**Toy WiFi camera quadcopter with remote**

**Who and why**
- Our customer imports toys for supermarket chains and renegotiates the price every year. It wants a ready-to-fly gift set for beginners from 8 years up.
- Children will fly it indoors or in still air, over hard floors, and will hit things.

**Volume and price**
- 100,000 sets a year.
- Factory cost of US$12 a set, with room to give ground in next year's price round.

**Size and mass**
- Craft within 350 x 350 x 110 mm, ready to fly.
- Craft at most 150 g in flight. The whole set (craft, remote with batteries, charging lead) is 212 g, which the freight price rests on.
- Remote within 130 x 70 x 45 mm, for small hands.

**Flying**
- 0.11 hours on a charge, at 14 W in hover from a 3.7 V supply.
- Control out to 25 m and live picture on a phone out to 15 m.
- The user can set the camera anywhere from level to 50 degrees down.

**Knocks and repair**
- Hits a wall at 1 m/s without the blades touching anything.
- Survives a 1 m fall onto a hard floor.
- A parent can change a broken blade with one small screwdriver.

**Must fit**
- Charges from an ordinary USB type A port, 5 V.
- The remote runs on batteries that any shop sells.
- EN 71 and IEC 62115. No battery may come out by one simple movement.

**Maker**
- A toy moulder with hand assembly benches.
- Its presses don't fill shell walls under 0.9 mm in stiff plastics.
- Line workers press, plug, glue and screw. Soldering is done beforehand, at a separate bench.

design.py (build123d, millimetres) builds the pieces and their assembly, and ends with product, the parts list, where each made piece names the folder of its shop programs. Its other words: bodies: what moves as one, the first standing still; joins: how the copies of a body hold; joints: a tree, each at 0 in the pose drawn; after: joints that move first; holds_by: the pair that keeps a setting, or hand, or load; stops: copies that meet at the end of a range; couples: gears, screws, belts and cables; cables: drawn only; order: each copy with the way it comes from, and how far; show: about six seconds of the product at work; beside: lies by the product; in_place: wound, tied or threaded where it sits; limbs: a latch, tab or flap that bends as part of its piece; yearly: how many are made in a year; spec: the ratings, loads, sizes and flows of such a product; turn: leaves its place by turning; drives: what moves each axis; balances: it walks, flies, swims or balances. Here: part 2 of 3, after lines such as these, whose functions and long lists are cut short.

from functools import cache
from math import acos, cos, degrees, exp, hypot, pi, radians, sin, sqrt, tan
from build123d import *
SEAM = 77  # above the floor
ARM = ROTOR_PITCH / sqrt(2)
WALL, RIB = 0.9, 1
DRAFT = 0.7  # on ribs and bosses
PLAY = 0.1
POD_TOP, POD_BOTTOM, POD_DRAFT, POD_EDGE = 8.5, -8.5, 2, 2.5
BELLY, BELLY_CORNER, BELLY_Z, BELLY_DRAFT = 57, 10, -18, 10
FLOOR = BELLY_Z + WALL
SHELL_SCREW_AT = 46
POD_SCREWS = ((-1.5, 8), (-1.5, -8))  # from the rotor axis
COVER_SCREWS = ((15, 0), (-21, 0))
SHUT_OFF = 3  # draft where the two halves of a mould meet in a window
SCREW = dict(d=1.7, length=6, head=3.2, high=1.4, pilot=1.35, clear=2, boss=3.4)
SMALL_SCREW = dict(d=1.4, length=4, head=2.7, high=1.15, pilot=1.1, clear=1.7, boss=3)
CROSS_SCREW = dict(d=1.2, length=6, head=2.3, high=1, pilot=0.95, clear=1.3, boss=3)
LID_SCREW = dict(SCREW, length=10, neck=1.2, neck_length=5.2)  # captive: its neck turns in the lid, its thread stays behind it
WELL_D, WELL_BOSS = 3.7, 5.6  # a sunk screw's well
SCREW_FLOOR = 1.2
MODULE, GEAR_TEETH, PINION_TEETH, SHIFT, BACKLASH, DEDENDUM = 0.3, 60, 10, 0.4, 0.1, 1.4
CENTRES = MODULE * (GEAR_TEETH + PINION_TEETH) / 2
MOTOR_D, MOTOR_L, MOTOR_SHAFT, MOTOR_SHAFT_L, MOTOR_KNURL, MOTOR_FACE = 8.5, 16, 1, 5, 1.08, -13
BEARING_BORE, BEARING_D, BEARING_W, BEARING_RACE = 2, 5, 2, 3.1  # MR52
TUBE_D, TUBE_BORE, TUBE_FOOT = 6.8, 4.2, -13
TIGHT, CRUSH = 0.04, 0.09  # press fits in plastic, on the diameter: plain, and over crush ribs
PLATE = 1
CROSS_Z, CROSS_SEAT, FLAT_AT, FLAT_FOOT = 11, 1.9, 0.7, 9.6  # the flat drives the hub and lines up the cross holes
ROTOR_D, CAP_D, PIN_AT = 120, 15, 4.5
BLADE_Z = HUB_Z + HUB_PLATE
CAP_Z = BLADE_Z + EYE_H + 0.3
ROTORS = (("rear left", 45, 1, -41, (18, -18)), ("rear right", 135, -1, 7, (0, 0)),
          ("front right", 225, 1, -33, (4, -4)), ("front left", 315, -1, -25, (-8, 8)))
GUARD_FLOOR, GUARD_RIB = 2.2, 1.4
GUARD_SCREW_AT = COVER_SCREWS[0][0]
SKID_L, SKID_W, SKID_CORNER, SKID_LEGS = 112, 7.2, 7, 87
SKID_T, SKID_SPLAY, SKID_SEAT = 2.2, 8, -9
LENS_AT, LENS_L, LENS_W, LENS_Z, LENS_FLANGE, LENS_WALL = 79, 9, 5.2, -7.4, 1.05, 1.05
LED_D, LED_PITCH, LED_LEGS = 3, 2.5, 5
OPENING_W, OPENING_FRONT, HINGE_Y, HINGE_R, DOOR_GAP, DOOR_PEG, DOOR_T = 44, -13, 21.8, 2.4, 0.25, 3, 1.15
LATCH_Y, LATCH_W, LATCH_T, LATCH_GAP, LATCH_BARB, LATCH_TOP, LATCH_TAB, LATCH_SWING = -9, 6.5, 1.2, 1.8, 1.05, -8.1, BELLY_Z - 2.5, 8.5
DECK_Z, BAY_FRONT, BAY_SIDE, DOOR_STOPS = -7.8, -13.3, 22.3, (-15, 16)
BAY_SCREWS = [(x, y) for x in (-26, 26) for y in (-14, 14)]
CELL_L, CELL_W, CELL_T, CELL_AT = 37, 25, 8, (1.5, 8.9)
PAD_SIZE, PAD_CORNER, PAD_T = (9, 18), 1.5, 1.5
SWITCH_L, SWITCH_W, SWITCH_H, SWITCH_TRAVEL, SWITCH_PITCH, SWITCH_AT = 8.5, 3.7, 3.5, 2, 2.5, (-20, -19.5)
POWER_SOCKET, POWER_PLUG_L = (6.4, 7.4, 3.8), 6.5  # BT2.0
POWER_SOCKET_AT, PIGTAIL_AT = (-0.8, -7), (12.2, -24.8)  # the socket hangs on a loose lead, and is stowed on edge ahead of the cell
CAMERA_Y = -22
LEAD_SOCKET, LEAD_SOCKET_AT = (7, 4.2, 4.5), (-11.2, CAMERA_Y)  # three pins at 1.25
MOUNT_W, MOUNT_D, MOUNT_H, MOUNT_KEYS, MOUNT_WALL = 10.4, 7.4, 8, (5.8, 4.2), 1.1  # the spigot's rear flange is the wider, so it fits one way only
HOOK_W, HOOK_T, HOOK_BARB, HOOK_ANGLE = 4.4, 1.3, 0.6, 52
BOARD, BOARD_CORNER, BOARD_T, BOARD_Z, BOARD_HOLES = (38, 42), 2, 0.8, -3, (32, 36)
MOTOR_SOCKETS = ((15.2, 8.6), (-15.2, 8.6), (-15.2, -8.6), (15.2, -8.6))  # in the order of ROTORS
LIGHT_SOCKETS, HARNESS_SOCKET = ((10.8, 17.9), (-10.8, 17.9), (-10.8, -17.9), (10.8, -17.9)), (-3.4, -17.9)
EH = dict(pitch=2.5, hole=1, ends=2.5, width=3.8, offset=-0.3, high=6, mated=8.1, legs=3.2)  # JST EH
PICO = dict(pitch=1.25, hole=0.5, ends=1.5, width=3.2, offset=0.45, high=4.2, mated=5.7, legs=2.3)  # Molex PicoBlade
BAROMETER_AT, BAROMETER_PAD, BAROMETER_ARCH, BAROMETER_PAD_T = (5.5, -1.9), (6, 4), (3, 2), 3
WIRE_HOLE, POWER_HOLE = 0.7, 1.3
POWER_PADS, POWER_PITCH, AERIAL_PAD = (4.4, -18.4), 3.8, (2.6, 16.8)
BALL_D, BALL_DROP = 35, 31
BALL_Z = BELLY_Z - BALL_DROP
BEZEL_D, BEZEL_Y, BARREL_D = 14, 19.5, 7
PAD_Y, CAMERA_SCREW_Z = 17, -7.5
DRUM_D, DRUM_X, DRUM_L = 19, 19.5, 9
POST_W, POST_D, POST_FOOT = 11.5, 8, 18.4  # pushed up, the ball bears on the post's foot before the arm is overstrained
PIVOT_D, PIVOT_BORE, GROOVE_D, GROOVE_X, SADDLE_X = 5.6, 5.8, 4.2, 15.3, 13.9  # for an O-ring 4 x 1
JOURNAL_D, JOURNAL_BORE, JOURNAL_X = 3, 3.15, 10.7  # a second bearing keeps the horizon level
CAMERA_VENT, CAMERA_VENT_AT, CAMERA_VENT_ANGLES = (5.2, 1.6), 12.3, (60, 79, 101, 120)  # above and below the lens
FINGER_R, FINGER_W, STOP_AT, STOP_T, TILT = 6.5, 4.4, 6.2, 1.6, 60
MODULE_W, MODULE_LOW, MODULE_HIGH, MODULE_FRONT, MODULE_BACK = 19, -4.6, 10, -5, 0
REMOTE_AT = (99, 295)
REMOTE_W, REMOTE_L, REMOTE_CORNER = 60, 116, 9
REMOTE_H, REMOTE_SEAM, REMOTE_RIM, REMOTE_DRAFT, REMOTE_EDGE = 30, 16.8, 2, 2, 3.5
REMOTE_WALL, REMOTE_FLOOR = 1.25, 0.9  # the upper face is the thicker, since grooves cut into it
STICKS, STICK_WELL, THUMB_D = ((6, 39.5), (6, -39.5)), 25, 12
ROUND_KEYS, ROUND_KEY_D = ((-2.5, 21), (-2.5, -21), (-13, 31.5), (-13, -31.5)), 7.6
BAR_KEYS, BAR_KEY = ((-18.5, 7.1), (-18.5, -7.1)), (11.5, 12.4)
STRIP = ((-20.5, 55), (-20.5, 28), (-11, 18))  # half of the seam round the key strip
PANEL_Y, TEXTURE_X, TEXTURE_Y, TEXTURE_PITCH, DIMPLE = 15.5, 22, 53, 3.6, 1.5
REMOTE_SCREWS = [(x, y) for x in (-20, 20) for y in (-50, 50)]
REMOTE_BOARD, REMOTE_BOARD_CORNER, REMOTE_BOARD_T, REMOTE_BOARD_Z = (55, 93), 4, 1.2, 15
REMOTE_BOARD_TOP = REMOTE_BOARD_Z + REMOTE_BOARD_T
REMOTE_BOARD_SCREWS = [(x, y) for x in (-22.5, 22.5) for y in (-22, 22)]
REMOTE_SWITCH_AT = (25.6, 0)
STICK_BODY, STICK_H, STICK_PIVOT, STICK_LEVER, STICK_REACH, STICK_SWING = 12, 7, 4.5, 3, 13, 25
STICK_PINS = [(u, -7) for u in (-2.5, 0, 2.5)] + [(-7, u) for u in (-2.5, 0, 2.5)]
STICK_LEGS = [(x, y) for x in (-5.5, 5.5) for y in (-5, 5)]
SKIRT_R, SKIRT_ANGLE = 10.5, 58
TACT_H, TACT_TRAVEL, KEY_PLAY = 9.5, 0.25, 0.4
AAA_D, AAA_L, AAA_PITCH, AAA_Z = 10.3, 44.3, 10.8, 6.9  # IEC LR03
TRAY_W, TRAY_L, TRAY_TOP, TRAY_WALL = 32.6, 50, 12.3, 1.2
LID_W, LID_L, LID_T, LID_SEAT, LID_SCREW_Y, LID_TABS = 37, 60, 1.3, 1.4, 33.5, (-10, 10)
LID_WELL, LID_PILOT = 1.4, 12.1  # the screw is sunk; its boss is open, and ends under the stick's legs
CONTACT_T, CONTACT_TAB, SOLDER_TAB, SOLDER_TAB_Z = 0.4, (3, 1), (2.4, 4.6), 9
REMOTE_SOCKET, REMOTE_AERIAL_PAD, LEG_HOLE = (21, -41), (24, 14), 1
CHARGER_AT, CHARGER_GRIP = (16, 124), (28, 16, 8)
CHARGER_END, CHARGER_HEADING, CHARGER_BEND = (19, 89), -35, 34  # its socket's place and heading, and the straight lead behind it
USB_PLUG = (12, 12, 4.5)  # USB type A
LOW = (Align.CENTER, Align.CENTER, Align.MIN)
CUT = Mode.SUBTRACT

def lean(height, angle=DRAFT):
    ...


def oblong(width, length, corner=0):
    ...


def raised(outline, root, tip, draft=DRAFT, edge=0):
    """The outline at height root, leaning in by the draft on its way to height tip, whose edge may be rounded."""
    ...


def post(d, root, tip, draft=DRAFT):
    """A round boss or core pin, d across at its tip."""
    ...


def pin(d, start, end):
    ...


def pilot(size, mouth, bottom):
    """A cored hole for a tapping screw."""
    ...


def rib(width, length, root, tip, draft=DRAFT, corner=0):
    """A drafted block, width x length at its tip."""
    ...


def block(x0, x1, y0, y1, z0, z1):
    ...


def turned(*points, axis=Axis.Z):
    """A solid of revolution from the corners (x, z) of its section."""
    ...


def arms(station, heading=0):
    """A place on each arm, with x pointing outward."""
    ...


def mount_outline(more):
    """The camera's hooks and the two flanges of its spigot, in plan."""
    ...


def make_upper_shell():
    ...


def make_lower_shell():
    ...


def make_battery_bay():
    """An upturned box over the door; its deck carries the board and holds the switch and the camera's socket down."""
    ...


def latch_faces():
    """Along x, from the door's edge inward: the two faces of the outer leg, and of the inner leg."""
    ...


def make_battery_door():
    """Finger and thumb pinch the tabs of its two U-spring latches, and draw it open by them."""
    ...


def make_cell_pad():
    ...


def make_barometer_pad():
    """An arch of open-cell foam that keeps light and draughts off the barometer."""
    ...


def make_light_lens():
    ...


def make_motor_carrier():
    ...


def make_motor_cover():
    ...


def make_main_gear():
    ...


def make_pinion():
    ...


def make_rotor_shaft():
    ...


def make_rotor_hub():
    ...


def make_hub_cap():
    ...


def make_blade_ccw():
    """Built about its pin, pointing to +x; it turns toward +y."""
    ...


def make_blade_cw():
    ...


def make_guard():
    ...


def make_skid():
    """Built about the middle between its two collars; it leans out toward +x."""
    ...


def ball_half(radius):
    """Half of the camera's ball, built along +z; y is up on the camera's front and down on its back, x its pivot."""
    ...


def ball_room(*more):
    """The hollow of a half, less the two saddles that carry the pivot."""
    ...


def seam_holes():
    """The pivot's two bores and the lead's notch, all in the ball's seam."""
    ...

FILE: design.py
def make_camera_front():
    """Built face up: +z is the way it looks, +y is up."""
    board, stop = -MODULE_FRONT + 0.05, (-STOP_AT + STOP_T / 2, -STOP_AT - STOP_T / 2)
    flank = lambda y: (FINGER_W / 2 + PLAY) / sin(radians(TILT)) + y / tan(radians(TILT))
    with BuildPart() as room:
        add(ball_room())
        add(post(BEZEL_D - 2.6, 12, BEZEL_Y - 2.2, 2))
        with Locations((0, CAMERA_SCREW_Z)):
            add(post(SCREW["boss"], BALL_D / 2, 0), mode=CUT)
        for side in (1, -1):  # the module lies on the steps of these ribs
            with Locations((side * (MODULE_W / 2 + 2.5), 7.5), (side * (MODULE_W / 2 + 2.5), -3)):
                add(rib(8, RIB, BALL_D / 2, board), mode=CUT)
            with Locations((side * (MODULE_W / 2 + 4.2), 7.5)):
                add(rib(8, RIB, board, 0), mode=CUT)
        with PolarLocations(BALL_D / 2 - 1.5, 2, 90), Locations((0, 0)):
            add(rib(3.6, RIB, 9, 0), mode=CUT)
        with PolarLocations(BALL_D / 2 - 1.5, 1, 200):
            add(rib(3.6, RIB, 9, 0), mode=CUT)
        with Locations((SADDLE_X + 1, -STOP_AT)):
            add(rib(5, STOP_T, BALL_D / 2, 0), mode=CUT)
    with BuildPart() as front:
        add(ball_half(BALL_D / 2))
        add(post(BEZEL_D, 12, BEZEL_Y, 4))
        chamfer(front.edges().group_by(Axis.Z)[-1], 0.6)
        add(room.part, mode=CUT)
        add(post(BARREL_D + 0.2, BEZEL_Y, BEZEL_Y - 1.2, 55), mode=CUT)
        add(pin(BARREL_D + 0.2, 12, BEZEL_Y), mode=CUT)
        with BuildSketch(Plane.XY.offset(BALL_D / 2)):  # vents
            with Locations([Rot(0, 0, side * angle) * Pos(CAMERA_VENT_AT, 0) for angle in CAMERA_VENT_ANGLES for side in (1, -1)]):
                SlotOverall(*CAMERA_VENT)
        extrude(amount=-BALL_D / 2, mode=CUT)
        for angle in (90, 200, 270):  # tips that locate the back
            with PolarLocations(BALL_D / 2 - 2.25, 1, angle):
                add(block(-1.05, 1.05, -RIB / 2, RIB / 2, -1.2, 0))
        with BuildSketch(Plane.YZ.offset(SADDLE_X - 1.5)):  # the stop for looking down, sloped to the finger's flank
            Polygon(*[(y, 0) for y in stop], *[(y, flank(y)) for y in stop[::-1]], align=None)
        extrude(amount=2, dir=(1, 0, 0))
        add(seam_holes(), mode=CUT)
        with Locations((0, CAMERA_SCREW_Z)):
            add(pin(SCREW["pilot"], 0, 8), mode=CUT)
    return front.part


def camera_pad(inset=0.0):
    """The raised panel on the camera's back."""
    with BuildSketch() as outline:
        Circle(13.5 - inset)
        with Locations((0, -2 + inset)):
            Rectangle(30, 20, align=(Align.CENTER, Align.MIN), mode=Mode.INTERSECT)
        fillet(outline.vertices().filter_by_position(Axis.Y, -2.1, -0.5), 4 - inset)
    return raised(outline.sketch, 8, PAD_Y + 0.8 - inset, 10, 2.5 - inset)


def make_camera_back():
    """Built face up: +z points to the tail, +y is down."""
    with BuildPart() as room:
        add(ball_room(camera_pad(WALL)))
        with Locations((0, -CAMERA_SCREW_Z)):
            add(post(WELL_BOSS, BALL_D / 2 + 1, 0), mode=CUT)
        with Locations((-6, -7.5), (6, -7.5)):  # these press the module home
            add(post(1.8, BALL_D / 2, MODULE_BACK + 1.6), mode=CUT)
        with Locations((SADDLE_X + 1, -FINGER_W / 2 - PLAY - STOP_T / 2)):  # the stop for looking ahead
            add(rib(5, STOP_T, BALL_D / 2, PIVOT_D / 2 + 1.8), mode=CUT)
    with BuildPart() as back:
        add(ball_half(BALL_D / 2))
        add(camera_pad())
        add(room.part, mode=CUT)
        add(seam_holes(), mode=CUT)
        with Locations((0, -CAMERA_SCREW_Z)):
            add(post(WELL_D - 0.2, BALL_D / 2 + 2, SCREW_FLOOR), mode=CUT)
            add(pin(SCREW["clear"], 0, SCREW_FLOOR), mode=CUT)
    return back.part


def bracket_hollows():
    """What the two slides leave in the drum and pivot, and in the post."""
    drum = post(DRUM_D - 2.2, DRUM_X + DRUM_L, DRUM_X + 1.2, 1).fuse(post(2, DRUM_X + 1.2, SADDLE_X - 0.8)).rotate(Axis.Y, 90)
    channel, top = (MOUNT_W - MOUNT_WALL) / 2 - HOOK_T, BALL_DROP + MOUNT_H + 2.2
    core = raised(oblong(channel + 0.15, MOUNT_D - 2 * MOUNT_WALL + 0.15), top, POST_FOOT + 1.3, 0.55)
    return [drum, *[Pos(side * (MOUNT_WALL + channel) / 2, 0) * core for side in (1, -1)]]


def make_camera_bracket():
    """Built about the ball's middle: post, arm, drum and pivot."""
    top, half, inner = BALL_DROP + MOUNT_H, MOUNT_W / 2, BALL_D / 2 + 0.15
    crest = top + HOOK_BARB / tan(radians(HOOK_ANGLE))
    with BuildLine() as path:
        FilletPolyline((POST_W / 2 - 2, 0, 27), (12, 0, 26), (DRUM_X + 3, 0, 16.5), (DRUM_X + 3, 0, DRUM_D / 2 - 2), radius=10)
    with BuildSketch(Plane((DRUM_X + 3, 0, DRUM_D / 2 - 2), x_dir=(0, 1, 0))) as section:
        Ellipse(3.2, 2.1)
    with BuildSketch() as outline:
        Polygon((-POST_W / 2, POST_FOOT), (POST_W / 2, POST_FOOT), (POST_W / 2, BALL_DROP), (-POST_W / 2, BALL_DROP), align=None)
    with BuildSketch() as spigot:  # an H between the hooks takes the side loads
        add(mount_outline(lean(MOUNT_H + 1)))
        with GridLocations(MOUNT_W, 0, 2, 1):
            Rectangle(MOUNT_W - MOUNT_WALL - 0.4, MOUNT_D - 2 * MOUNT_WALL - 0.3, mode=CUT)
    with BuildPart() as bracket:
        for side in (1, -1):
            add(raised(outline.sketch, 0, side * POST_D / 2, DRAFT, 1).rotate(Axis.X, 90))
        add(raised(spigot.sketch, BALL_DROP - 1, top))
        chamfer([e for e in bracket.edges().group_by(Axis.Z)[-1] if abs(e.center().Y) > MOUNT_D / 2 - 0.2], 0.4)
        with BuildSketch(Plane.XZ):  # two hooks that snap into the belly, with ramps that let go at a firm pull
            Polygon((half - 1.5, BALL_DROP - 1), (half, BALL_DROP - 1), (half, top), (half + HOOK_BARB, crest), (half + HOOK_BARB, crest + 0.3),
                    (half - PLAY, top + 2.2), (half - 1.5, top + 2.2), align=None)
            mirror(about=Plane.YZ)
        extrude(amount=HOOK_W / 2, both=True)
        add(Solid.sweep(section.sketch.face(), Wire(path.edges()), transition=Transition.RIGHT))
        add(turned((JOURNAL_X - 0.8, 0), (JOURNAL_X - 0.75, JOURNAL_D / 2), (SADDLE_X - 1.7, JOURNAL_D / 2),
                   (SADDLE_X - 1.6, PIVOT_D / 2 + 1.1), (SADDLE_X - 0.35, PIVOT_D / 2 + 1.1), (SADDLE_X - 0.3, PIVOT_D / 2), (GROOVE_X - 0.7, PIVOT_D / 2),
                   (GROOVE_X - 0.7, GROOVE_D / 2), (GROOVE_X + 0.7, GROOVE_D / 2), (GROOVE_X + 0.7, PIVOT_D / 2), (inner, PIVOT_D / 2), (inner, 4), (DRUM_X - 0.4, 4),
                   (DRUM_X, DRUM_D / 2 - 0.5), (DRUM_X + 0.5, DRUM_D / 2), (DRUM_X + DRUM_L, DRUM_D / 2), (DRUM_X + DRUM_L, 0), axis=Axis.X).rotate(Axis.X, 130))
        with Locations(Location((SADDLE_X - 1.05, 0, 0), (-90, 0, 0))):  # the finger that meets the tilt stops
            add(rib(1.4, FINGER_W, 0, FINGER_R))
        add(bracket_hollows(), mode=CUT)
    return bracket.part


def make_drum_cap():
    seat = DRUM_D / 2 - 1.1 + lean(DRUM_L - 1.2, 1)
    with BuildPart() as cap:
        add(turned((0, 0), (seat - 1.15, 0), (seat - 1.15, -2), (seat - 0.25, -2), (seat - 0.08, -1.5), (seat - 0.05, 0), (DRUM_D / 2, 0),
                   (DRUM_D / 2, 0.5), (DRUM_D / 2 - 0.7, 1.1), (0, 1.1)))
    return cap.part


def remote_half(tip, inset=0.0):
    way = 1 if tip > REMOTE_SEAM else -1
    return raised(oblong(REMOTE_W - 2 * inset, REMOTE_L - 2 * inset, REMOTE_CORNER - inset), REMOTE_SEAM, tip - way * inset, REMOTE_DRAFT, REMOTE_EDGE - inset)


def remote_room(tip):
    """The hollow of a half; the wall thickens toward the seam, where it carries the lip."""
    outline = oblong(REMOTE_W - 2 * REMOTE_RIM, REMOTE_L - 2 * REMOTE_RIM, REMOTE_CORNER - REMOTE_RIM)
    wall = REMOTE_WALL if tip > REMOTE_SEAM else -REMOTE_FLOOR
    return raised(outline, REMOTE_SEAM, tip - wall, DRAFT, REMOTE_EDGE - abs(wall))


def remote_band(outer, inner):
    """The ring of the lip between two insets from the outside."""
    with BuildSketch(Plane.XY.offset(REMOTE_SEAM)) as band:
        RectangleRounded(REMOTE_W - 2 * outer, REMOTE_L - 2 * outer, REMOTE_CORNER - outer)
        RectangleRounded(REMOTE_W - 2 * inner, REMOTE_L - 2 * inner, REMOTE_CORNER - inner, mode=CUT)
    return band.sketch


def texture():
    """The diamond dimples on the remote's face, clear of its wells, keys and seams."""
    step, (outer, bend), (inner, start) = TEXTURE_PITCH / 2, *STRIP[1:]
    columns, rows = int(TEXTURE_X / step), int(TEXTURE_Y / step)
    strip = lambda y: min(max(inner + (outer - inner) * (abs(y) - start) / (bend - start), outer), inner)
    rounds = [(at, STICK_WELL / 2) for at in STICKS] + [(at, ROUND_KEY_D / 2) for at in ROUND_KEYS]
    grid = [(i * step, j * step) for i in range(-columns, columns + 1) for j in range(-rows, rows + 1) if (i + j) % 2 == 0]
    return [(x, y) for x, y in grid if x > strip(y) + 2 * DIMPLE and abs(abs(y) - PANEL_Y) > step and all(hypot(x - u, y - v) > r + step for (u, v), r in rounds)]


def make_remote_top():
    ceiling, well = REMOTE_H - REMOTE_WALL, REMOTE_H - 2.4
    with BuildPart() as top:
        add(remote_half(REMOTE_H))
        add(remote_room(REMOTE_H), mode=CUT)
        extrude(remote_band(REMOTE_RIM / 2 - 0.04, REMOTE_RIM + 1), amount=1.3, mode=CUT)
        with Locations(*STICKS):
            add(turned((0, REMOTE_H), (STICK_WELL / 2 + 1, REMOTE_H), (STICK_WELL / 2 + 1, ceiling), (10.2, well - 0.9), (0, well - 0.9)))
            add(turned((0, REMOTE_H), (STICK_WELL / 2, REMOTE_H), (STICK_WELL / 2 - 0.2, REMOTE_H - 0.6), (8.6, well + 0.3), (8.6, well - 0.1), (9.3, well - 0.9), (0, well - 0.9)), mode=CUT)
        with Locations(*REMOTE_SCREWS):
            add(post(SCREW["boss"], ceiling, REMOTE_SEAM))
            add(pilot(SCREW, REMOTE_SEAM, REMOTE_SEAM + 8), mode=CUT)
        with Locations(*REMOTE_BOARD_SCREWS):
            add(post(SCREW["boss"], ceiling, REMOTE_BOARD_TOP))
            add(pilot(SCREW, REMOTE_BOARD_TOP, REMOTE_BOARD_TOP + 8), mode=CUT)
        with BuildSketch(Plane.XY.offset(ceiling)):
            with Locations(*ROUND_KEYS):
                Circle(ROUND_KEY_D / 2 + 0.2)
            with Locations(*BAR_KEYS):
                RectangleRounded(BAR_KEY[0] + 0.4, BAR_KEY[1] + 0.4, 1.2)
        extrude(amount=REMOTE_WALL, mode=CUT)
        with BuildSketch(Plane.XY.offset(REMOTE_H)):  # seams round the key strip and the panel
            strip = [*STRIP, *[(x, -y) for x, y in STRIP[::-1]]]
            lines = [*zip(strip, strip[1:]), *[((-REMOTE_W / 2 + 4, y), (REMOTE_W / 2 - 4, y)) for y in (PANEL_Y, -PANEL_Y)]]
            for start, end in lines:
                SlotCenterPoint((Vector(start) + Vector(end)) / 2, end, 0.8)
        extrude(amount=-0.35, mode=CUT)
        with BuildSketch(Plane.XY.offset(REMOTE_H)):
            with Locations(*texture()):
                Rectangle(DIMPLE, DIMPLE, rotation=45)
        extrude(amount=-0.25, mode=CUT)
        with Locations((REMOTE_W / 2, REMOTE_SWITCH_AT[1], REMOTE_SEAM)):
            Box(2 * REMOTE_RIM + 1, SWITCH_TRAVEL + 3, 2.5, align=LOW, mode=CUT)
    return top.part


def contact_places():
    """Each contact's tab: a plus terminal, a minus terminal and two bridges, on the tray's end walls."""
    end = TRAY_L / 2
    return dict(plus=Pos(-AAA_PITCH, -end), minus=Pos(AAA_PITCH, end) * Rot(0, 0, 180),
                bridges=(Pos(-AAA_PITCH / 2, end) * Rot(0, 0, 180), Pos(AAA_PITCH / 2, -end)))


def lid_windows():
    return [block(x - 3.2, x + 3.2, -LID_L / 2 - 2.4, -LID_L / 2 + 3.4, LID_SEAT, LID_SEAT + TRAY_WALL + 1) for x in LID_TABS]


def tab_slots():
    """The terminals' solder tabs slide up these, and stand free outside the tray, well under the board."""
    width, reach = SOLDER_TAB
    way = Pos(0, -reach / 2) * rib(width + 0.3, reach + 0.2, LID_SEAT, SOLDER_TAB_Z + CONTACT_T + PLAY, SHUT_OFF)
    return [contact_places()[pole] * way for pole in ("plus", "minus")]


def make_remote_bottom():
    seat, roof, contacts = LID_SEAT, TRAY_TOP + TRAY_WALL, contact_places()
    thread = seat + LID_WELL - SCREW_FLOOR + LID_SCREW["neck_length"]
    with BuildPart() as bottom:
        add(remote_half(0))
        add(remote_room(0), mode=CUT)
        extrude(remote_band(REMOTE_RIM / 2 + 0.04, REMOTE_RIM), amount=1.2)
        with Locations((REMOTE_W / 2, REMOTE_SWITCH_AT[1], REMOTE_SEAM)):
            Box(2 * REMOTE_RIM + 1, SWITCH_L + 1, 2, align=LOW, mode=CUT)
        add(rib(LID_W + 2.8, LID_L + 2.8, REMOTE_FLOOR, seat + TRAY_WALL, corner=2))
        add(rib(TRAY_W + 2 * TRAY_WALL, TRAY_L + 2 * TRAY_WALL, seat, roof, corner=1.2))
        with Locations((0, LID_SCREW_Y - 1)):
            add(rib(9.6, 11, REMOTE_FLOOR, seat + TRAY_WALL, corner=2))
        with Locations((0, LID_SCREW_Y)):
            add(pin(WELL_BOSS + 2.4, seat, seat + LID_WELL + TRAY_WALL))
            add(post(SCREW["boss"] + 0.4, seat, LID_PILOT))
        with Locations(*REMOTE_SCREWS):
            add(post(WELL_BOSS + 0.4, REMOTE_FLOOR, REMOTE_SEAM))
            add(post(WELL_D, 0, REMOTE_SEAM - SCREW_FLOOR), mode=CUT)
            add(pin(SCREW["clear"], REMOTE_SEAM - 2, REMOTE_SEAM), mode=CUT)
        with GridLocations(2 * AAA_PITCH, 24, 2, 2):  # these back the board under the keys
            add(pin(2, roof, REMOTE_BOARD_Z - PLAY))
        with Locations(*STICKS):  # and these under the sticks
            add(post(2.2, REMOTE_FLOOR, REMOTE_BOARD_Z - PLAY))
        with BuildSketch():
            RectangleRounded(LID_W + 0.4, LID_L + 0.4, 1.2)
            with Locations((0, LID_SCREW_Y - 1)):
                RectangleRounded(7.4, 8.8, 2)
        extrude(amount=seat, mode=CUT)
        add(rib(TRAY_W, TRAY_L, 0, TRAY_TOP), mode=CUT)
        with GridLocations(AAA_PITCH, 0, 2, 1):  # ribs between the cells
            add(rib(1.2, 30, TRAY_TOP, TRAY_TOP - 2.6))
        with Locations((0, LID_SCREW_Y)):
            add(pin(WELL_BOSS + 0.3, seat, seat + LID_WELL), mode=CUT)
            add(post(SCREW["clear"], seat + LID_WELL, thread), mode=CUT)  # the loosened screw's thread lies here
            add(pilot(SCREW, thread, LID_PILOT), mode=CUT)
        add(lid_windows() + tab_slots(), mode=CUT)
        with Locations(contacts["plus"], contacts["minus"], *contacts["bridges"]):
            add(block(-CONTACT_TAB[0] / 2, CONTACT_TAB[0] / 2, 0, CONTACT_TAB[1], TRAY_TOP, roof), mode=CUT)
        with BuildSketch():  # for the buzzer
            with Locations((0, 46)), GridLocations(0, 3, 1, 3):
                SlotOverall(10, 1.2)
        extrude(amount=REMOTE_FLOOR, mode=CUT)
    return bottom.part


def make_cell_lid():
    with BuildPart() as lid:
        with BuildSketch(Plane.XY.offset(LID_SEAT - LID_T)):
            RectangleRounded(LID_W, LID_L, 1)
            with Locations((0, LID_SCREW_Y - 1)):
                RectangleRounded(7, 8.4, 1.8)
        extrude(amount=LID_T)
        with Locations((0, LID_SCREW_Y)):
            add(pin(WELL_BOSS, LID_SEAT, LID_SEAT + LID_WELL))
            add(pin(WELL_D - 0.2, 0, LID_SEAT + LID_WELL - SCREW_FLOOR), mode=CUT)
            add(pin(LID_SCREW["neck"] + 0.2, 0, LID_SEAT + LID_WELL), mode=CUT)
        for x in LID_TABS:
            add(block(x - 3, x + 3, -LID_L / 2, -LID_L / 2 + 1.2, LID_SEAT, LID_SEAT + 1.3))
            add(block(x - 3, x + 3, -LID_L / 2 - 1.8, -LID_L / 2, LID_SEAT + 0.3, LID_SEAT + 1.3))
    return lid.part


def make_stick_cap():
    """Built about the stick's pivot: a skirt that closes the well, a stem and a thumb pad."""
    edge, inner, top = radians(SKIRT_ANGLE), SKIRT_R - 1.05, STICK_REACH + 2.2
    on = lambda r, a: (r * sin(a), r * cos(a))
    with BuildPart() as cap:
        with BuildSketch(Plane.XZ):
            with BuildLine():
                outside = ThreePointArc(on(SKIRT_R, edge), on(SKIRT_R, edge / 2), on(SKIRT_R, 0.27))
                inside = ThreePointArc(on(inner, edge), on(inner, edge / 2), on(inner, 0.16))
                Line(outside @ 0, inside @ 0)
                Polyline(inside @ 1, (STICK_LEVER / 2 - TIGHT / 2, inner + 0.2), (STICK_LEVER / 2 - TIGHT / 2, STICK_REACH), (0, STICK_REACH), (0, top), (2, top), (THUMB_D / 2 - 1, top - 0.3))
                rim = ThreePointArc((THUMB_D / 2 - 1, top - 0.3), (THUMB_D / 2, top - 1.1), (THUMB_D / 2 - 0.7, top - 1.9))
                Polyline(rim @ 1, (2.8, STICK_REACH - 0.2), outside @ 1)
            make_face()
        revolve(axis=Axis.Z)
    return cap.part


def key(outline, flange, inside):
    """A key about its switch: a hollow cap, a flange under the shell and a stem on the switch's button."""
    ceiling = REMOTE_H - REMOTE_WALL - KEY_PLAY
    with BuildPart() as cap:
        add(raised(outline, ceiling, REMOTE_H + 0.9, DRAFT, 0.6))
        add(raised(flange, ceiling - 1, ceiling))
        add(raised(inside, ceiling - 1, REMOTE_H - 0.2), mode=CUT)
        add(post(2, REMOTE_H - 0.2, REMOTE_BOARD_TOP + TACT_H))
    return cap.part


def disc(d):
    with BuildSketch() as outline:
        Circle(d / 2)
    return outline.sketch


def make_round_key():
    return key(disc(ROUND_KEY_D), disc(ROUND_KEY_D + 1.8), disc(ROUND_KEY_D - 2.2))


def make_bar_key():
    return key(oblong(*BAR_KEY, 1), oblong(BAR_KEY[0] + 2, BAR_KEY[1] + 1.2, 1), oblong(BAR_KEY[0] - 2.2, BAR_KEY[1] - 2.2, 0.5))


def stick_places():
    return [Pos(*STICKS[0]), Pos(*STICKS[1]) * Rot(0, 0, -90)]


def pin_row(kind, count):
    return [((k - (count - 1) / 2) * kind["pitch"], 0) for k in range(count)]


def board_sockets():
    """Kind, pins, place and turn of the flight board's sockets: motors with plus outermost, lights with it innermost, and the belly's harness."""
    return ([(EH, 2, at, -90 if at[1] > 0 else 90) for at in MOTOR_SOCKETS] + [(PICO, 2, at, 180 * (at[0] < 0)) for at in LIGHT_SOCKETS]
            + [(PICO, 5, HARNESS_SOCKET, 0)])


def make_remote_board():
    with BuildPart() as board:
        with BuildSketch():
            RectangleRounded(*REMOTE_BOARD, REMOTE_BOARD_CORNER)
            with Locations(*REMOTE_BOARD_SCREWS):
                Circle(SCREW["clear"] / 2, mode=CUT)
            with Locations(stick_places()):
                with Locations(*STICK_PINS, *STICK_LEGS):
                    Circle(LEG_HOLE / 2, mode=CUT)
            with Locations(REMOTE_SWITCH_AT), GridLocations(0, SWITCH_PITCH, 1, 3):
                Circle(LEG_HOLE / 2, mode=CUT)
            with Locations(REMOTE_SOCKET), Locations(*pin_row(PICO, 2)):
                Circle(PICO["hole"] / 2, mode=CUT)
            with Locations(REMOTE_AERIAL_PAD):
                Circle(WIRE_HOLE / 2, mode=CUT)
        extrude(amount=REMOTE_BOARD_T)
    return board.part


def make_flight_board():
    with BuildPart() as board:
        with BuildSketch():
            RectangleRounded(*BOARD, BOARD_CORNER)
            with GridLocations(*BOARD_HOLES, 2, 2):
                Circle(SMALL_SCREW["clear"] / 2, mode=CUT)
            for kind, count, at, turn in board_sockets():
                with Locations(Pos(*at) * Rot(0, 0, turn)), Locations(*pin_row(kind, count)):
                    Circle(kind["hole"] / 2, mode=CUT)
            with Locations(AERIAL_PAD):
                Circle(WIRE_HOLE / 2, mode=CUT)
            with Locations(POWER_PADS), GridLocations(POWER_PITCH, 0, 2, 1):
                Circle(POWER_HOLE / 2, mode=CUT)
        extrude(amount=BOARD_T)
    return board.part


def tapping_screw(size):
    d, high = size["d"], size["high"]
    with BuildPart() as screw:
        add(turned((0, -size["length"]), (0.09 * d, -size["length"]), (d / 2, 0.8 * d - size["length"]), (d / 2, 0), (size["head"] / 2, 0),
                   (size["head"] / 2, 0.58 * high), (0.34 * size["head"], high), (0, high)))
        with Locations((0, 0, high)), PolarLocations(0, 2, angular_range=180):
            Box(d, 0.22 * d, high, mode=CUT)
    return screw.part


def make_screw():
    return tapping_screw(SCREW)


def make_small_screw():
    return tapping_screw(SMALL_SCREW)


def make_cross_screw():
    return tapping_screw(CROSS_SCREW)


def make_lid_screw():
    with BuildPart() as screw:
        add(tapping_screw(LID_SCREW))
        add(pin(LID_SCREW["d"], 0, -LID_SCREW["neck_length"]), mode=CUT)
        add(pin(LID_SCREW["neck"], 0, -LID_SCREW["neck_length"]))
    return screw.part


def make_motor_can():
    """The front face lies on z = 0 and the shaft points to +z."""
    with BuildPart() as can:
        add(pin(MOTOR_D, -MOTOR_L, 0))
        fillet(can.edges().group_by(Axis.Z)[-1], 0.4)
        add(pin(3, 0, 0.5))
        add(pin(MOTOR_D - 1, -MOTOR_L, 0.4 - MOTOR_L), mode=CUT)
        add(pin(MOTOR_SHAFT + 0.06, 2 - MOTOR_L, 0.5), mode=CUT)
    return can.part


def make_motor_shaft():
    with BuildPart() as shaft:
        add(pin(MOTOR_SHAFT, 3 - MOTOR_L, MOTOR_SHAFT_L))
        chamfer(shaft.edges().group_by(Axis.Z)[-1], 0.1)
        with Locations((0, 0, MOTOR_SHAFT_L - 3.4)), PolarLocations(0, 4, angular_range=180):  # the knurl bites into the pinion
            Box(MOTOR_KNURL, 0.08, 3, align=LOW)
    return shaft.part


def bearing_ring(bore, outside):
    with BuildPart() as ring:
        Cylinder(outside / 2, BEARING_W, align=LOW)
        Hole(bore / 2)
        chamfer(ring.edges().filter_by(GeomType.CIRCLE), 0.08)
    return ring.part


def make_bearing_outer_ring():
    return bearing_ring(BEARING_RACE + PLAY, BEARING_D)


def make_bearing_inner_ring():
    return bearing_ring(BEARING_BORE, BEARING_RACE)


def make_led():
    with BuildPart() as led:
        add(pin(LED_D, 1, 5.16))
        fillet(led.edges().group_by(Axis.Z)[-1], LED_D / 2 - 0.05)
        add(pin(3.8, 0, 1))
        with GridLocations(LED_PITCH, 0, 2, 1):
            add(block(-0.25, 0.25, -0.25, 0.25, 1 - LED_LEGS, 0))
    return led.part


def slide_switch(turn, middle):
    """Body and lever; the lever slides along x and is drawn at the -x end."""
    frame = Location((0, 0, middle), (turn, 0, 0))
    with BuildPart() as body:
        with Locations(frame):
            Box(SWITCH_L, SWITCH_W, SWITCH_H)
            with Locations((0, 0, SWITCH_H / 2)):
                Box(SWITCH_TRAVEL + 2.2, 1.7, 2, mode=CUT)
        with Locations((0, 0, -1.2)), GridLocations(SWITCH_PITCH, 0, 3, 1):
            Box(0.6, 0.4, 4)
    with BuildPart() as lever:
        with Locations(frame * Pos(-SWITCH_TRAVEL / 2, 0, SWITCH_H / 2 - 0.95)):
            Box(2, 1.5, (4 if turn else 3) + 0.95, align=LOW)
    return body.part, lever.part


def make_power_switch_body():
    return slide_switch(0, SWITCH_H / 2)[0]


def make_power_switch_lever():
    return slide_switch(0, SWITCH_H / 2)[1]


def make_remote_switch_body():
    return slide_switch(90, SWITCH_W / 2)[0]


def make_remote_switch_lever():
    return slide_switch(90, SWITCH_W / 2)[1]


def wire_socket(kind, count):
    """A shrouded header about the middle of its pins, with a keyway in its front wall."""
    length = (count - 1) * kind["pitch"] + 2 * kind["ends"]
    with BuildPart() as socket:
        with Locations((0, kind["offset"])):
            Box(length, kind["width"], kind["high"], align=LOW)
            add(block(0.5 - length / 2, length / 2 - 0.5, 0.5 - kind["width"] / 2, kind["width"] / 2 - 0.5, 1.2, kind["high"]), mode=CUT)
            add(block(-0.6, 0.6, 0, -kind["width"], 2, kind["high"]), mode=CUT)
        with Locations(*pin_row(kind, count)):
            add(pin(0.64 * kind["hole"], -kind["legs"], 0))
    return socket.part


def wire_plug(kind, count):
    x, y = (count - 1) * kind["pitch"] / 2 + kind["ends"], kind["width"] / 2
    with BuildPart() as plug:
        with Locations((0, kind["offset"])):
            add(block(0.49 - x, x - 0.49, 0.49 - y, y - 0.49, 1.2, kind["high"]))
            add(block(-0.45, 0.45, 0, -y, 2.4, kind["high"]))
            add(block(-x, x, -y, y, kind["high"], kind["mated"]))
    return plug.part


def make_motor_socket():
    return wire_socket(EH, 2)


def make_motor_plug():
    return wire_plug(EH, 2)


def make_small_socket():
    return wire_socket(PICO, 2)


def make_small_plug():
    return wire_plug(PICO, 2)


def make_harness_socket():
    return wire_socket(PICO, 5)


def make_harness_plug():
    return wire_plug(PICO, 5)


def make_cell():
    with BuildPart() as cell:
        Box(CELL_L, CELL_W, CELL_T, align=LOW)
        fillet(cell.edges().filter_by(Axis.X), 2)
        chamfer(cell.faces().filter_by(Axis.X).edges(), 0.4)
    return cell.part


def make_power_socket():
    width, length, height = POWER_SOCKET
    with BuildPart() as socket:
        Box(width, length, height, align=LOW)
        with BuildSketch(Plane.XZ.offset(-length / 2)):
            Polygon((-2.2, 0.8), (2.2, 0.8), (2.2, 2.3), (1.5, 3), (-1.5, 3), (-2.2, 2.3), align=None)
        extrude(amount=4, mode=CUT)
    return socket.part


def make_cell_plug():
    length = POWER_SOCKET[1]
    with BuildPart() as plug:
        with BuildSketch(Plane.XZ.offset(-length / 2)):
            Polygon((-2.21, 0.79), (2.21, 0.79), (2.21, 2.3), (1.5, 3.01), (-1.5, 3.01), (-2.21, 2.3), align=None)
        extrude(amount=3.8)
        add(block(-2.6, 2.6, length / 2, length / 2 + POWER_PLUG_L, 0.4, 3.4))
    return plug.part


def make_charger():
    """A USB plug with the charging circuit in its grip."""
    (length, width, high), (reach, shell_w, shell_h) = CHARGER_GRIP, USB_PLUG
    with BuildPart() as charger:
        Box(length, width, high)
        fillet(charger.edges(), 1.5)
        with Locations(((length + reach) / 2, 0)):
            Box(reach, shell_w, shell_h)
            with Locations((1, 0, 0.9)):
                Box(reach, shell_w - 0.6, 2, mode=CUT)
    return charger.part


def make_camera_socket():
    with BuildPart() as socket:
        Box(*LEAD_SOCKET, align=LOW)
        add(block(-2.5, 2.5, -1.1, 1.1, 0, 3.2), mode=CUT)
        add(block(-0.6, 0.6, 0, 1.5, 0, 3.2), mode=CUT)  # keyway
    return socket.part


def make_camera_plug():
    with BuildPart() as plug:
        add(block(-2.51, 2.51, -1.11, 1.11, 0, 3))
        add(block(-0.5, 0.5, 0, 1.35, -3.5, 3))
        add(block(-2.7, 2.7, -1.3, 1.3, -3.5, 0))
    return plug.part

def make_camera_module():
    """Sensor board, radio board with its shield, and the lens holder; it looks along +z."""
    with BuildPart() as module:
        add(block(-MODULE_W / 2, MODULE_W / 2, MODULE_LOW, MODULE_HIGH, -MODULE_FRONT - 0.8, -MODULE_FRONT))
        add(block(-MODULE_W / 2, MODULE_W / 2, MODULE_LOW + 0.6, MODULE_HIGH, -MODULE_BACK - 1.5, -MODULE_BACK - 0.7))
        add(block(-6, 6, -2, 8, -MODULE_BACK - 0.7, -MODULE_FRONT - 0.8))
        add(block(-4.2, 4.2, -4.2, 4.2, -MODULE_FRONT, -MODULE_FRONT + 4))
        add(pin(BARREL_D, -MODULE_FRONT + 4, BEZEL_Y - 0.6))
        add(pin(4.6, BEZEL_Y - 1.8, BEZEL_Y), mode=CUT)
    return module.part


def make_camera_lens():
    with BuildPart() as lens:
        add(pin(4.6, BEZEL_Y - 1.8, BEZEL_Y - 0.7))
        fillet(lens.edges().group_by(Axis.Z)[-1], 0.6)
    return lens.part


def make_friction_ring():
    with BuildPart() as ring:
        Torus(2.5, 0.5)
    return ring.part


def make_stick_body():
    with BuildPart() as body:
        Box(STICK_BODY, STICK_BODY, STICK_H, align=LOW)
        chamfer(body.edges().filter_by(Axis.Z), 0.4)
        add(block(-3.5, 3.5, -8, -STICK_BODY / 2, 0, STICK_H - 1))  # the two tracks
        add(block(-8, -STICK_BODY / 2, -3.5, 3.5, 0, STICK_H - 1))
        with Locations((0, 0, STICK_PIVOT)):
            Sphere(2.55, mode=CUT)
        add(post(4, STICK_H, STICK_PIVOT, STICK_SWING + 10), mode=CUT)
        with Locations(*STICK_PINS, *STICK_LEGS):
            add(pin(0.7, -3, 0))
    return body.part


def make_stick_lever():
    with BuildPart() as lever:
        Sphere(2.5)
        add(pin(STICK_LEVER, 0, STICK_REACH))
    return lever.part


def make_key_switch_body():
    with BuildPart() as body:
        Box(6, 6, 3.5, align=LOW)
        add(pin(3.7, 2.2, 3.5), mode=CUT)
        with GridLocations(0, 4.5, 1, 2):
            Box(9, 0.7, 0.3, align=LOW)
    return body.part


def make_key_switch_button():
    with BuildPart() as button:
        add(pin(3.5, 2.7, TACT_H))
        chamfer(button.edges().group_by(Axis.Z)[-1], 0.15)
    return button.part


def make_aaa_cell():
    with BuildPart() as cell:
        add(pin(AAA_D, 0, AAA_L - 1.2))
        chamfer(cell.edges().filter_by(GeomType.CIRCLE), 0.4)
        add(pin(3.7, AAA_L - 1.2, AAA_L))
    return cell.part


def contact(pips, springs):
    """A plate on the end wall y = 0, with a barbed tab in the tray's roof, a pip for a plus pole and a cone spring for a minus pole; a single one has a solder tab."""
    width, reach = 9 + AAA_PITCH * (len(pips + springs) - 1), TRAY_L - AAA_L - 1 + 0.3
    with BuildPart() as plate:
        add(block(-width / 2, width / 2, 0, CONTACT_T, 2.8, TRAY_TOP))
        add(block(-CONTACT_TAB[0] / 2 - 0.01, CONTACT_TAB[0] / 2 + 0.01, 0, CONTACT_TAB[1] + 0.02, TRAY_TOP - 0.1, TRAY_TOP + TRAY_WALL))
        if not (pips and springs):
            add(block(-SOLDER_TAB[0] / 2, SOLDER_TAB[0] / 2, -SOLDER_TAB[1], 0, SOLDER_TAB_Z, SOLDER_TAB_Z + CONTACT_T))
        for x in pips:
            with Locations(Location((x, 0, AAA_Z), (-90, 0, 0))):
                add(post(3, CONTACT_T, 1, 40))
        for x in springs:
            with Locations(Location((x, 0, AAA_Z), (-90, 0, 0))):
                add(turned((2.9, CONTACT_T), (3.4, CONTACT_T), (2.1, reach), (1.6, reach)))
    return plate.part


def make_plus_contact():
    return contact([0], [])


def make_minus_contact():
    return contact([], [0])


def make_left_bridge_contact():
    return contact([-AAA_PITCH / 2], [AAA_PITCH / 2])


def make_right_bridge_contact():
    return contact([AAA_PITCH / 2], [-AAA_PITCH / 2])


CRAFT = Pos(0, 0, SEAM)
CAMERA = CRAFT * Pos(0, CAMERA_Y, BALL_Z)
REMOTE = Pos(*REMOTE_AT)
DOWN = Rot(180, 0, 0)
AHEAD, ASTERN = Rot(90, 0, 0), Rot(-90, 0, 0)
PODS = [CRAFT * arm for arm in arms(ARM)]
HUBS = [Pos(place.position) * Rot(0, 0, rotor[3]) for place, rotor in zip(PODS, ROTORS)]
BLADES = [[hub * Rot(0, 0, 180 * k) * Pos(PIN_AT, 0, BLADE_Z + 0.05) * Rot(0, 0, rotor[4][k]) for k in (0, 1)] for hub, rotor in zip(HUBS, ROTORS)]
MOTORS = [place * Pos(-CENTRES, 0, MOTOR_FACE) * DOWN for place in PODS]
BEARINGS = [place * Pos(0, 0, z) for place in PODS for z in (POD_TOP - BEARING_W, TUBE_FOOT)]
LENSES = [CRAFT * arm for arm in arms(LENS_AT)]
SOCKETS = [CRAFT * Pos(*at, BOARD_Z + BOARD_T) * Rot(0, 0, turn) for _, _, at, turn in board_sockets()]
MOTOR_PLUGS, LIGHT_PLUGS, HARNESS_PLUG = SOCKETS[:4], SOCKETS[4:8], SOCKETS[8]
CELL_PLUG = CRAFT * Pos(*POWER_SOCKET_AT, BELLY_Z + DOOR_T + POWER_SOCKET[0] / 2) * Rot(0, 0, 90) * Rot(0, 90, 0) * Pos(0, 0, -POWER_SOCKET[2] / 2)
REMOTE_PLUG = REMOTE * Pos(*REMOTE_SOCKET, REMOTE_BOARD_Z) * DOWN
CHARGER = Pos(*CHARGER_AT, CHARGER_GRIP[2] / 2)
CHARGER_SOCKET = Pos(*CHARGER_END) * Rot(0, 0, CHARGER_HEADING - 90)
POWER_SWITCH = CRAFT * Pos(*SWITCH_AT, FLOOR + SWITCH_H) * Rot(0, 0, -90) * DOWN
REMOTE_SWITCH = REMOTE * Pos(*REMOTE_SWITCH_AT, REMOTE_BOARD_TOP) * Rot(0, 0, 90)
KEYS = [REMOTE * Pos(*at) for at in (*ROUND_KEYS, *BAR_KEYS)]
PIVOTS = [REMOTE * Pos(*at, REMOTE_BOARD_TOP + STICK_PIVOT) for at in STICKS]
CONTACTS = contact_places()

if __name__ == "__main__":
    screw, small_screw, cross_screw = make_screw(), make_small_screw(), make_cross_screw()
    carrier, cover, gear, pinion, shaft = make_motor_carrier(), make_motor_cover(), make_main_gear(), make_pinion(), make_rotor_shaft()
    can, motor_shaft, outer_ring, inner_ring = make_motor_can(), make_motor_shaft(), make_bearing_outer_ring(), make_bearing_inner_ring()
    hub, hub_cap, blade_ccw, blade_cw = make_rotor_hub(), make_hub_cap(), make_blade_ccw(), make_blade_cw()
    guard, skid, lens, led, socket, plug = make_guard(), make_skid(), make_light_lens(), make_led(), make_motor_socket(), make_motor_plug()
    small_socket, small_plug, power_socket = make_small_socket(), make_small_plug(), make_power_socket()
    stick_body, stick_lever, stick_cap, aaa_cell = make_stick_body(), make_stick_lever(), make_stick_cap(), make_aaa_cell()
    round_key, bar_key, key_body, key_button = make_round_key(), make_bar_key(), make_key_switch_body(), make_key_switch_button()
    assembly = Compound(children=[
        CRAFT * make_lower_shell(),  # Lower shell-1
        CRAFT * make_upper_shell(),  # Upper shell-1
        CRAFT * make_battery_bay(),  # Battery bay-1
        CRAFT * make_battery_door(),  # Battery door-1
        CRAFT * Pos(*CELL_AT, BELLY_Z + DOOR_T) * make_cell(),  # Battery-1
        CRAFT * Pos(0, CELL_AT[1], DECK_Z - PAD_T) * make_cell_pad(),  # Battery pad-1
        CELL_PLUG * power_socket,  # Battery socket-1
        CELL_PLUG * make_cell_plug(),  # Battery plug-1
        POWER_SWITCH * make_power_switch_body(),  # Power switch-1
        POWER_SWITCH * make_power_switch_lever(),  # Power switch lever-1
        CRAFT * Pos(0, 0, BOARD_Z) * make_flight_board(),  # Flight board-1
        CRAFT * Pos(*BAROMETER_AT, BOARD_Z + BOARD_T) * AHEAD * Pos(0, 0, -BAROMETER_PAD_T / 2) * make_barometer_pad(),  # Barometer pad-1
        *[place * socket for place in MOTOR_PLUGS],  # Motor socket
        *[place * plug for place in MOTOR_PLUGS],  # Motor plug
        *[place * small_socket for place in LIGHT_PLUGS],  # Light socket
        *[place * small_plug for place in LIGHT_PLUGS],  # Light plug
        HARNESS_PLUG * make_harness_socket(),  # Harness socket-1
        HARNESS_PLUG * make_harness_plug(),  # Harness plug-1
        *[place * lens for place in LENSES],  # Light lens
        *[place * Pos(0, 0, 0.95) * DOWN * led for place in LENSES],  # Arm LED
        *[place * carrier for place in PODS],  # Motor carrier
        *[place * can for place in MOTORS[::2]],  # Motor CCW
        *[place * can for place in MOTORS[1::2]],  # Motor CW
        *[place * motor_shaft for place in MOTORS[::2]],  # Motor shaft CCW
        *[place * motor_shaft for place in MOTORS[1::2]],  # Motor shaft CW
        *[place * Pos(-CENTRES, 0) * Rot(0, 0, 180 / PINION_TEETH) * pinion for place in PODS],  # Pinion
        *[place * outer_ring for place in BEARINGS],  # Bearing outer ring
        *[place * inner_ring for place in BEARINGS],  # Bearing inner ring
        *[place * gear for place in PODS],  # Main gear
        *[place * shaft for place in HUBS],  # Rotor shaft
        *[place * cover for place in PODS],  # Motor cover
        *[place * hub for place in HUBS],  # Propeller hub
        *[place * blade_ccw for place in BLADES[0] + BLADES[2]],  # Propeller blade CCW
        *[place * blade_cw for place in BLADES[1] + BLADES[3]],  # Propeller blade CW
        *[place * hub_cap for place in HUBS],  # Hub cap
        *[place * guard for place in PODS],  # Guard
        *[CRAFT * Rot(0, 0, turn) * Pos(SKID_LEGS / 2, 0, SKID_SEAT) * skid for turn in (0, 180)],  # Skid
        CAMERA * make_camera_bracket(),  # Camera bracket-1
        CAMERA * Pos(DRUM_X + DRUM_L, 0) * Rot(0, 90, 0) * make_drum_cap(),  # Drum cap-1
        CAMERA * Pos(GROOVE_X, 0) * Rot(0, 90, 0) * make_friction_ring(),  # Friction ring-1
        CAMERA * AHEAD * make_camera_front(),  # Camera front-1
        CAMERA * ASTERN * make_camera_back(),  # Camera back-1
        CAMERA * AHEAD * make_camera_module(),  # Camera module-1
        CAMERA * AHEAD * make_camera_lens(),  # Camera lens-1
        CRAFT * Pos(*LEAD_SOCKET_AT, FLOOR) * make_camera_socket(),  # Camera socket-1
        CRAFT * Pos(*LEAD_SOCKET_AT, FLOOR) * make_camera_plug(),  # Camera plug-1
        *[CRAFT * arm * Pos(0, 0, -SCREW_FLOOR) * DOWN * screw for arm in arms(SHELL_SCREW_AT)],  # Shell screw
        *[place * Pos(*at, -2 * PLATE) * DOWN * screw for place in PODS for at in POD_SCREWS],  # Pod screw
        *[place * Pos(GUARD_SCREW_AT, 0, GUARD_FLOOR) * screw for place in PODS],  # Guard screw
        CAMERA * Pos(0, SCREW_FLOOR, CAMERA_SCREW_Z) * ASTERN * screw,  # Camera screw-1
        *[place * Pos(*at, POD_BOTTOM - SCREW_FLOOR) * DOWN * small_screw for place in PODS for at in COVER_SCREWS],  # Cover screw
        *[CRAFT * Pos(*at, DECK_Z + RIB) * small_screw for at in BAY_SCREWS],  # Bay screw
        *[CRAFT * Pos(0, 0, BOARD_Z + BOARD_T) * at * small_screw for at in GridLocations(*BOARD_HOLES, 2, 2)],  # Board screw
        *[place * Pos(x, 0, CAP_Z + 1) * small_screw for place in HUBS for x in (PIN_AT, -PIN_AT)],  # Cap screw
        *[place * Pos(0, -CROSS_SEAT, CROSS_Z) * AHEAD * cross_screw for place in HUBS],  # Cross screw
        REMOTE * make_remote_bottom(),  # Remote bottom-1
        REMOTE * make_remote_top(),  # Remote top-1
        REMOTE * Pos(0, 0, REMOTE_BOARD_Z) * make_remote_board(),  # Remote board-1
        REMOTE_PLUG * small_socket,  # Remote socket-1
        REMOTE_PLUG * small_plug,  # Remote plug-1
        *[REMOTE * Pos(0, 0, REMOTE_BOARD_TOP) * place * stick_body for place in stick_places()],  # Stick module
        *[place * stick_lever for place in PIVOTS],  # Stick lever
        *[place * stick_cap for place in PIVOTS],  # Stick cap
        *[place * round_key for place in KEYS[:len(ROUND_KEYS)]],  # Round key
        *[place * bar_key for place in KEYS[len(ROUND_KEYS):]],  # Bar key
        *[place * Pos(0, 0, REMOTE_BOARD_TOP) * key_body for place in KEYS],  # Key switch
        *[place * Pos(0, 0, REMOTE_BOARD_TOP) * key_button for place in KEYS],  # Key switch button
        REMOTE_SWITCH * make_remote_switch_body(),  # Remote switch-1
        REMOTE_SWITCH * make_remote_switch_lever(),  # Remote switch lever-1
        REMOTE * CONTACTS["plus"] * make_plus_contact(),  # Plus contact-1
        REMOTE * CONTACTS["minus"] * make_minus_contact(),  # Minus contact-1
        REMOTE * CONTACTS["bridges"][0] * make_left_bridge_contact(),  # Left bridge contact-1
        REMOTE * CONTACTS["bridges"][1] * make_right_bridge_contact(),  # Right bridge contact-1
        *[REMOTE * Pos(k * AAA_PITCH, 0, AAA_Z) * (AHEAD if k else ASTERN) * Pos(0, 0, TRAY_L / 2 - 1 - AAA_L) * aaa_cell for k in (-1, 0, 1)],  # AAA cell
        REMOTE * make_cell_lid(),  # Cell lid-1
        *[REMOTE * Pos(*at, REMOTE_SEAM - SCREW_FLOOR) * DOWN * screw for at in REMOTE_SCREWS],  # Remote screw
        *[REMOTE * Pos(*at, REMOTE_BOARD_Z) * DOWN * screw for at in REMOTE_BOARD_SCREWS],  # Remote board screw
        REMOTE * Pos(0, LID_SCREW_Y, LID_SEAT + LID_WELL - SCREW_FLOOR) * DOWN * make_lid_screw(),  # Lid screw-1
        CHARGER * make_charger(),  # Charger-1
        CHARGER_SOCKET * power_socket,  # Charger socket-1
    ])


def spot(place, *at):
    return [round(v, 3) for v in (place * Pos(*at or (0, 0, 0))).position]


def copies(name, count, first=1):
    return [f"{name}-{k}" for k in range(first, first + count)]


def lead(d, colour, corners, bodies=("frame", "frame")):
    """A wire through corners, each bent round a little more than three diameters."""
    points = [Vector(c) for c in corners]
    ways = [(b - a).normalized() for a, b in zip(points, points[1:])]
    through = [(points[0], ways[0])]
    for corner, before, after in zip(points[1:], ways, ways[1:]):
        reach = max(3.3 * d * tan(radians(before.get_angle(after)) / 2), d)
        through += [(corner - before * reach, before), (corner + after * reach, after)]
    through.append((points[-1], ways[-1]))
    return {"d": d, "finish": colour + " plastic",
            "through": [[bodies[k > 1], [round(v, 2) for v in at], [round(v, 3) for v in way]] for k, (at, way) in enumerate(through)]}


def mouths(place, kind, count, rise):
    """For each pin of a plug, the last two corners of its wire."""
    return [[spot(place, x, kind["offset"], kind["mated"] + z) for z in (rise, 0)] for x, _ in pin_row(kind, count)]


def leads():
    top, wires = BOARD_Z + BOARD_T, []
    inside = lambda *corners: [spot(CRAFT, *c) for c in corners]
    for arm, rotor, motor_plug, light_plug in zip(arms(0), ROTORS, MOTOR_PLUGS, LIGHT_PLUGS):
        along, side = lambda *corners: [spot(CRAFT * arm, *c) for c in corners], -rotor[2]
        # The shaft points down and the gears turn the sense again, so a rotor turns, seen from above, as its motor does seen from the shaft's end.
        for k, colour, end in zip((-1, 1), ("white", "black") if rotor[2] > 0 else ("red", "blue"), mouths(motor_plug, EH, 2, 4.6)):
            t = side * (3.6 + 0.5 * k)
            wires.append(lead(0.8, colour, along((ARM - CENTRES, side * k * 1.4, MOTOR_FACE + MOTOR_L - 0.4), (ARM - CENTRES, side * k * 1.4, 6), (92, side * (1.2 + k), 3.6),
                                                 (86, t, 2.2), (42, t, 2.2), (27, t + side, 10.5)) + end))
        for k, colour, end in zip((1, -1), ("red", "yellow"), mouths(light_plug, PICO, 2, 3.5)):
            leg, t = LENS_AT + k * LED_PITCH / 2, -side * (3.8 + 0.6 * k)
            wires.append(lead(0.7, colour, along((leg, -side * 0.25, 3), (leg, t, 3), (38, t, 3), (28, t, 7)) + end))
    harness, remote_plug = mouths(HARNESS_PLUG, PICO, 5, 6), mouths(REMOTE_PLUG, PICO, 2, 3.8)
    for k, colour in ((-1, "red"), (1, "black")):
        (x, y), (u, v), z = PIGTAIL_AT, POWER_SOCKET_AT, BELLY_Z + DOOR_T + POWER_SOCKET[0] / 2 - k
        pad, back, end = (POWER_PADS[0] + k * POWER_PITCH / 2, POWER_PADS[1]), POWER_SOCKET[1] / 2, CELL_AT[0] - CELL_L / 2
        wires.append(lead(1.4, colour, inside((u + back, v, z), (x + 1.2 * k, v, z), (x + 1.2 * k, y, z), (x + 1.2 * k, y, 6), (*pad, 6), (*pad, top))))
        wires.append(lead(1.4, colour, inside((u - back - POWER_PLUG_L, v, z), (end + 2, v, z), (end - 3.5, v + 5.5, z), (end - 3.5, 7, z), (end, 13, z))))
        leg, clear = (SWITCH_AT[0], SWITCH_AT[1] - (k > 0) * SWITCH_PITCH), FLOOR + SWITCH_H + 3.2
        wires.append(lead(0.8, "white", inside((*leg, clear), (*leg, 9.5)) + harness[k > 0]))
        tab = CONTACTS["plus" if k < 0 else "minus"] * Pos(0, -SOLDER_TAB[1], SOLDER_TAB_Z + CONTACT_T / 2)
        route = ((-AAA_PITCH, -35, 9.2), (12, -35, 5.5)) if k < 0 else ((AAA_PITCH, 34, 9.2), (21.6, 34, 9.2), (21.6, -32, 5.5))
        wires.append(lead(0.9, colour, [spot(REMOTE * tab), *[spot(REMOTE, *c) for c in route], *remote_plug[k > 0]]))
        grip = spot(CHARGER, -CHARGER_GRIP[0] / 2, k, 0)
        bend, socket = (spot(CHARGER_SOCKET, k, -reach, POWER_SOCKET[2] / 2) for reach in (CHARGER_BEND + k / 2, back))
        wires.append(lead(1.4, colour, [grip, (bend[0], *grip[1:]), bend, socket]))
    for k, colour, end in zip((-1, 0, 1), ("red", "yellow", "black"), harness[2:]):
        start = (LEAD_SOCKET_AT[0] + k * PICO["pitch"], LEAD_SOCKET_AT[1])
        wires.append(lead(0.7, colour, inside((*start, FLOOR + LEAD_SOCKET[2]), (*start, 8.4)) + end))
    wires.append(lead(0.8, "white", inside((*AERIAL_PAD, top), (*AERIAL_PAD, 4), (AERIAL_PAD[0], 26, 4), (-12, 26, 4))))
    x, y = REMOTE_AERIAL_PAD
    wires.append(lead(0.8, "white", [spot(REMOTE, *c) for c in ((x, y, REMOTE_BOARD_TOP), (x, y, 22), (x + 2, y - 26, 22))]))
    plug_at = (LEAD_SOCKET_AT[0], 0, FLOOR - 3.5 - BALL_Z)
    loop = ((-MODULE_W / 2, 0, 0), (-27, 0, 0), (-27, 0, 16.5), (plug_at[0], 0, 22), plug_at)
    wires.append(lead(1.6, "black", [spot(CAMERA, *c) for c in loop], ("camera", "frame")))
    return wires


def made(folder, material, finish, **more):
    return {"folder": folder, "material": material, "finish": finish, **more}


def bought(name, material, finish, grams, **more):
    return {"bought": name, "material": material, "finish": finish, "grams": grams, **more}


def put(names, way=(0, 0, 1), travel=30, **more):
    return {"put": [names] if isinstance(names, str) else names, "from": list(way), "travel": travel, **more}


def group(name, first, *steps):
    return {"group": name, "steps": [{"put": [first] if isinstance(first, str) else first}, *steps]}


UP, BELOW, FOUR = (0, 0, 1), (0, 0, -1), range(1, 5)
WHITE, BLACK = "white plastic", "#2b2d31 plastic"
MOTOR = "coreless motor 8.5 x 16, shaft 1 with knurled end, 3.7 V, 55000 rpm unloaded, 0.4 ohm, 2 A"
MOTOR_HANDS = {"CCW": f"{MOTOR}, anticlockwise from the shaft end, white plus and black minus", "CW": f"{MOTOR}, clockwise from the shaft end, red plus and blue minus"}
USB_CHARGER = "USB charging lead for one lithium polymer cell, 5 V in, 4.2 V 0.5 A out, stops when full, with BT2.0 socket"
BEARING = "ball bearing MR52, 2 x 5 x 2"
SWITCH = "slide switch SPDT, 8.5 x 3.7, 2 mm travel, lever 3, 0.5 A"
SIDE_SWITCH = "slide switch SPDT, 8.5 x 3.7, 2 mm travel, lever 4, right angle, 0.5 A"
TACT = "tactile switch 6 x 6 x 9.5, surface mount, 1.6 N"
STICK = "joystick module 12 x 12, two 10k tracks, spring centred"
CAMERA_MODULE = "WiFi camera module 720p with lens, 3.7 V 0.8 W"
NAMES = [rotor[0] for rotor in ROTORS]
BLADE_COPIES = [copies(f"Propeller blade {hand}", 2, first) for first in (1, 3) for hand in ("CCW", "CW")]
MOTOR_COPIES = [[f"Motor {hand}-{k}", f"Motor shaft {hand}-{k}"] for k in (1, 2) for hand in ("CCW", "CW")]
PLUGGED = [*[f"{name} {{}}-{k}" for name in ("Motor", "Light") for k in FOUR], "Harness {}-1"]
BOARD_PLUGS, BOARD_SOCKETS = ([name.format(half) for name in PLUGGED] for half in ("plug", "socket"))
KEY_COPIES = copies("Round key", len(ROUND_KEYS)) + copies("Bar key", len(BAR_KEYS))
CONTACT_COPIES = ["Plus contact-1", "Minus contact-1", "Left bridge contact-1", "Right bridge contact-1"]
LATCH_BOX = (latch_faces()[1] - LATCH_GAP / 2, OPENING_W / 2 + LATCH_BARB)
DOOR_OPEN = {"Battery door-1": [0, 48, -20]}
RATIO = GEAR_TEETH / PINION_TEETH
spin = lambda turns: {f"{rotor[0]} rotor": 360 * turns * rotor[2] for rotor in ROTORS}
SWUNG_OUT = {f"{rotor[0]} blade {k + 1}": -fold for rotor in ROTORS for k, fold in enumerate(rotor[4]) if fold}

product = {
    "name": "Toy camera quadcopter with remote",
    "yearly": 100000,
    "pieces": {
        "Lower shell": made("lower_shell", "ABS", WHITE),
        "Upper shell": made("upper_shell", "ABS", WHITE),
        "Battery bay": made("battery_bay", "ABS", WHITE),
        "Battery door": made("battery_door", "ABS", WHITE),
        "Battery pad": made("cell_pad", "foam", "black foam"),
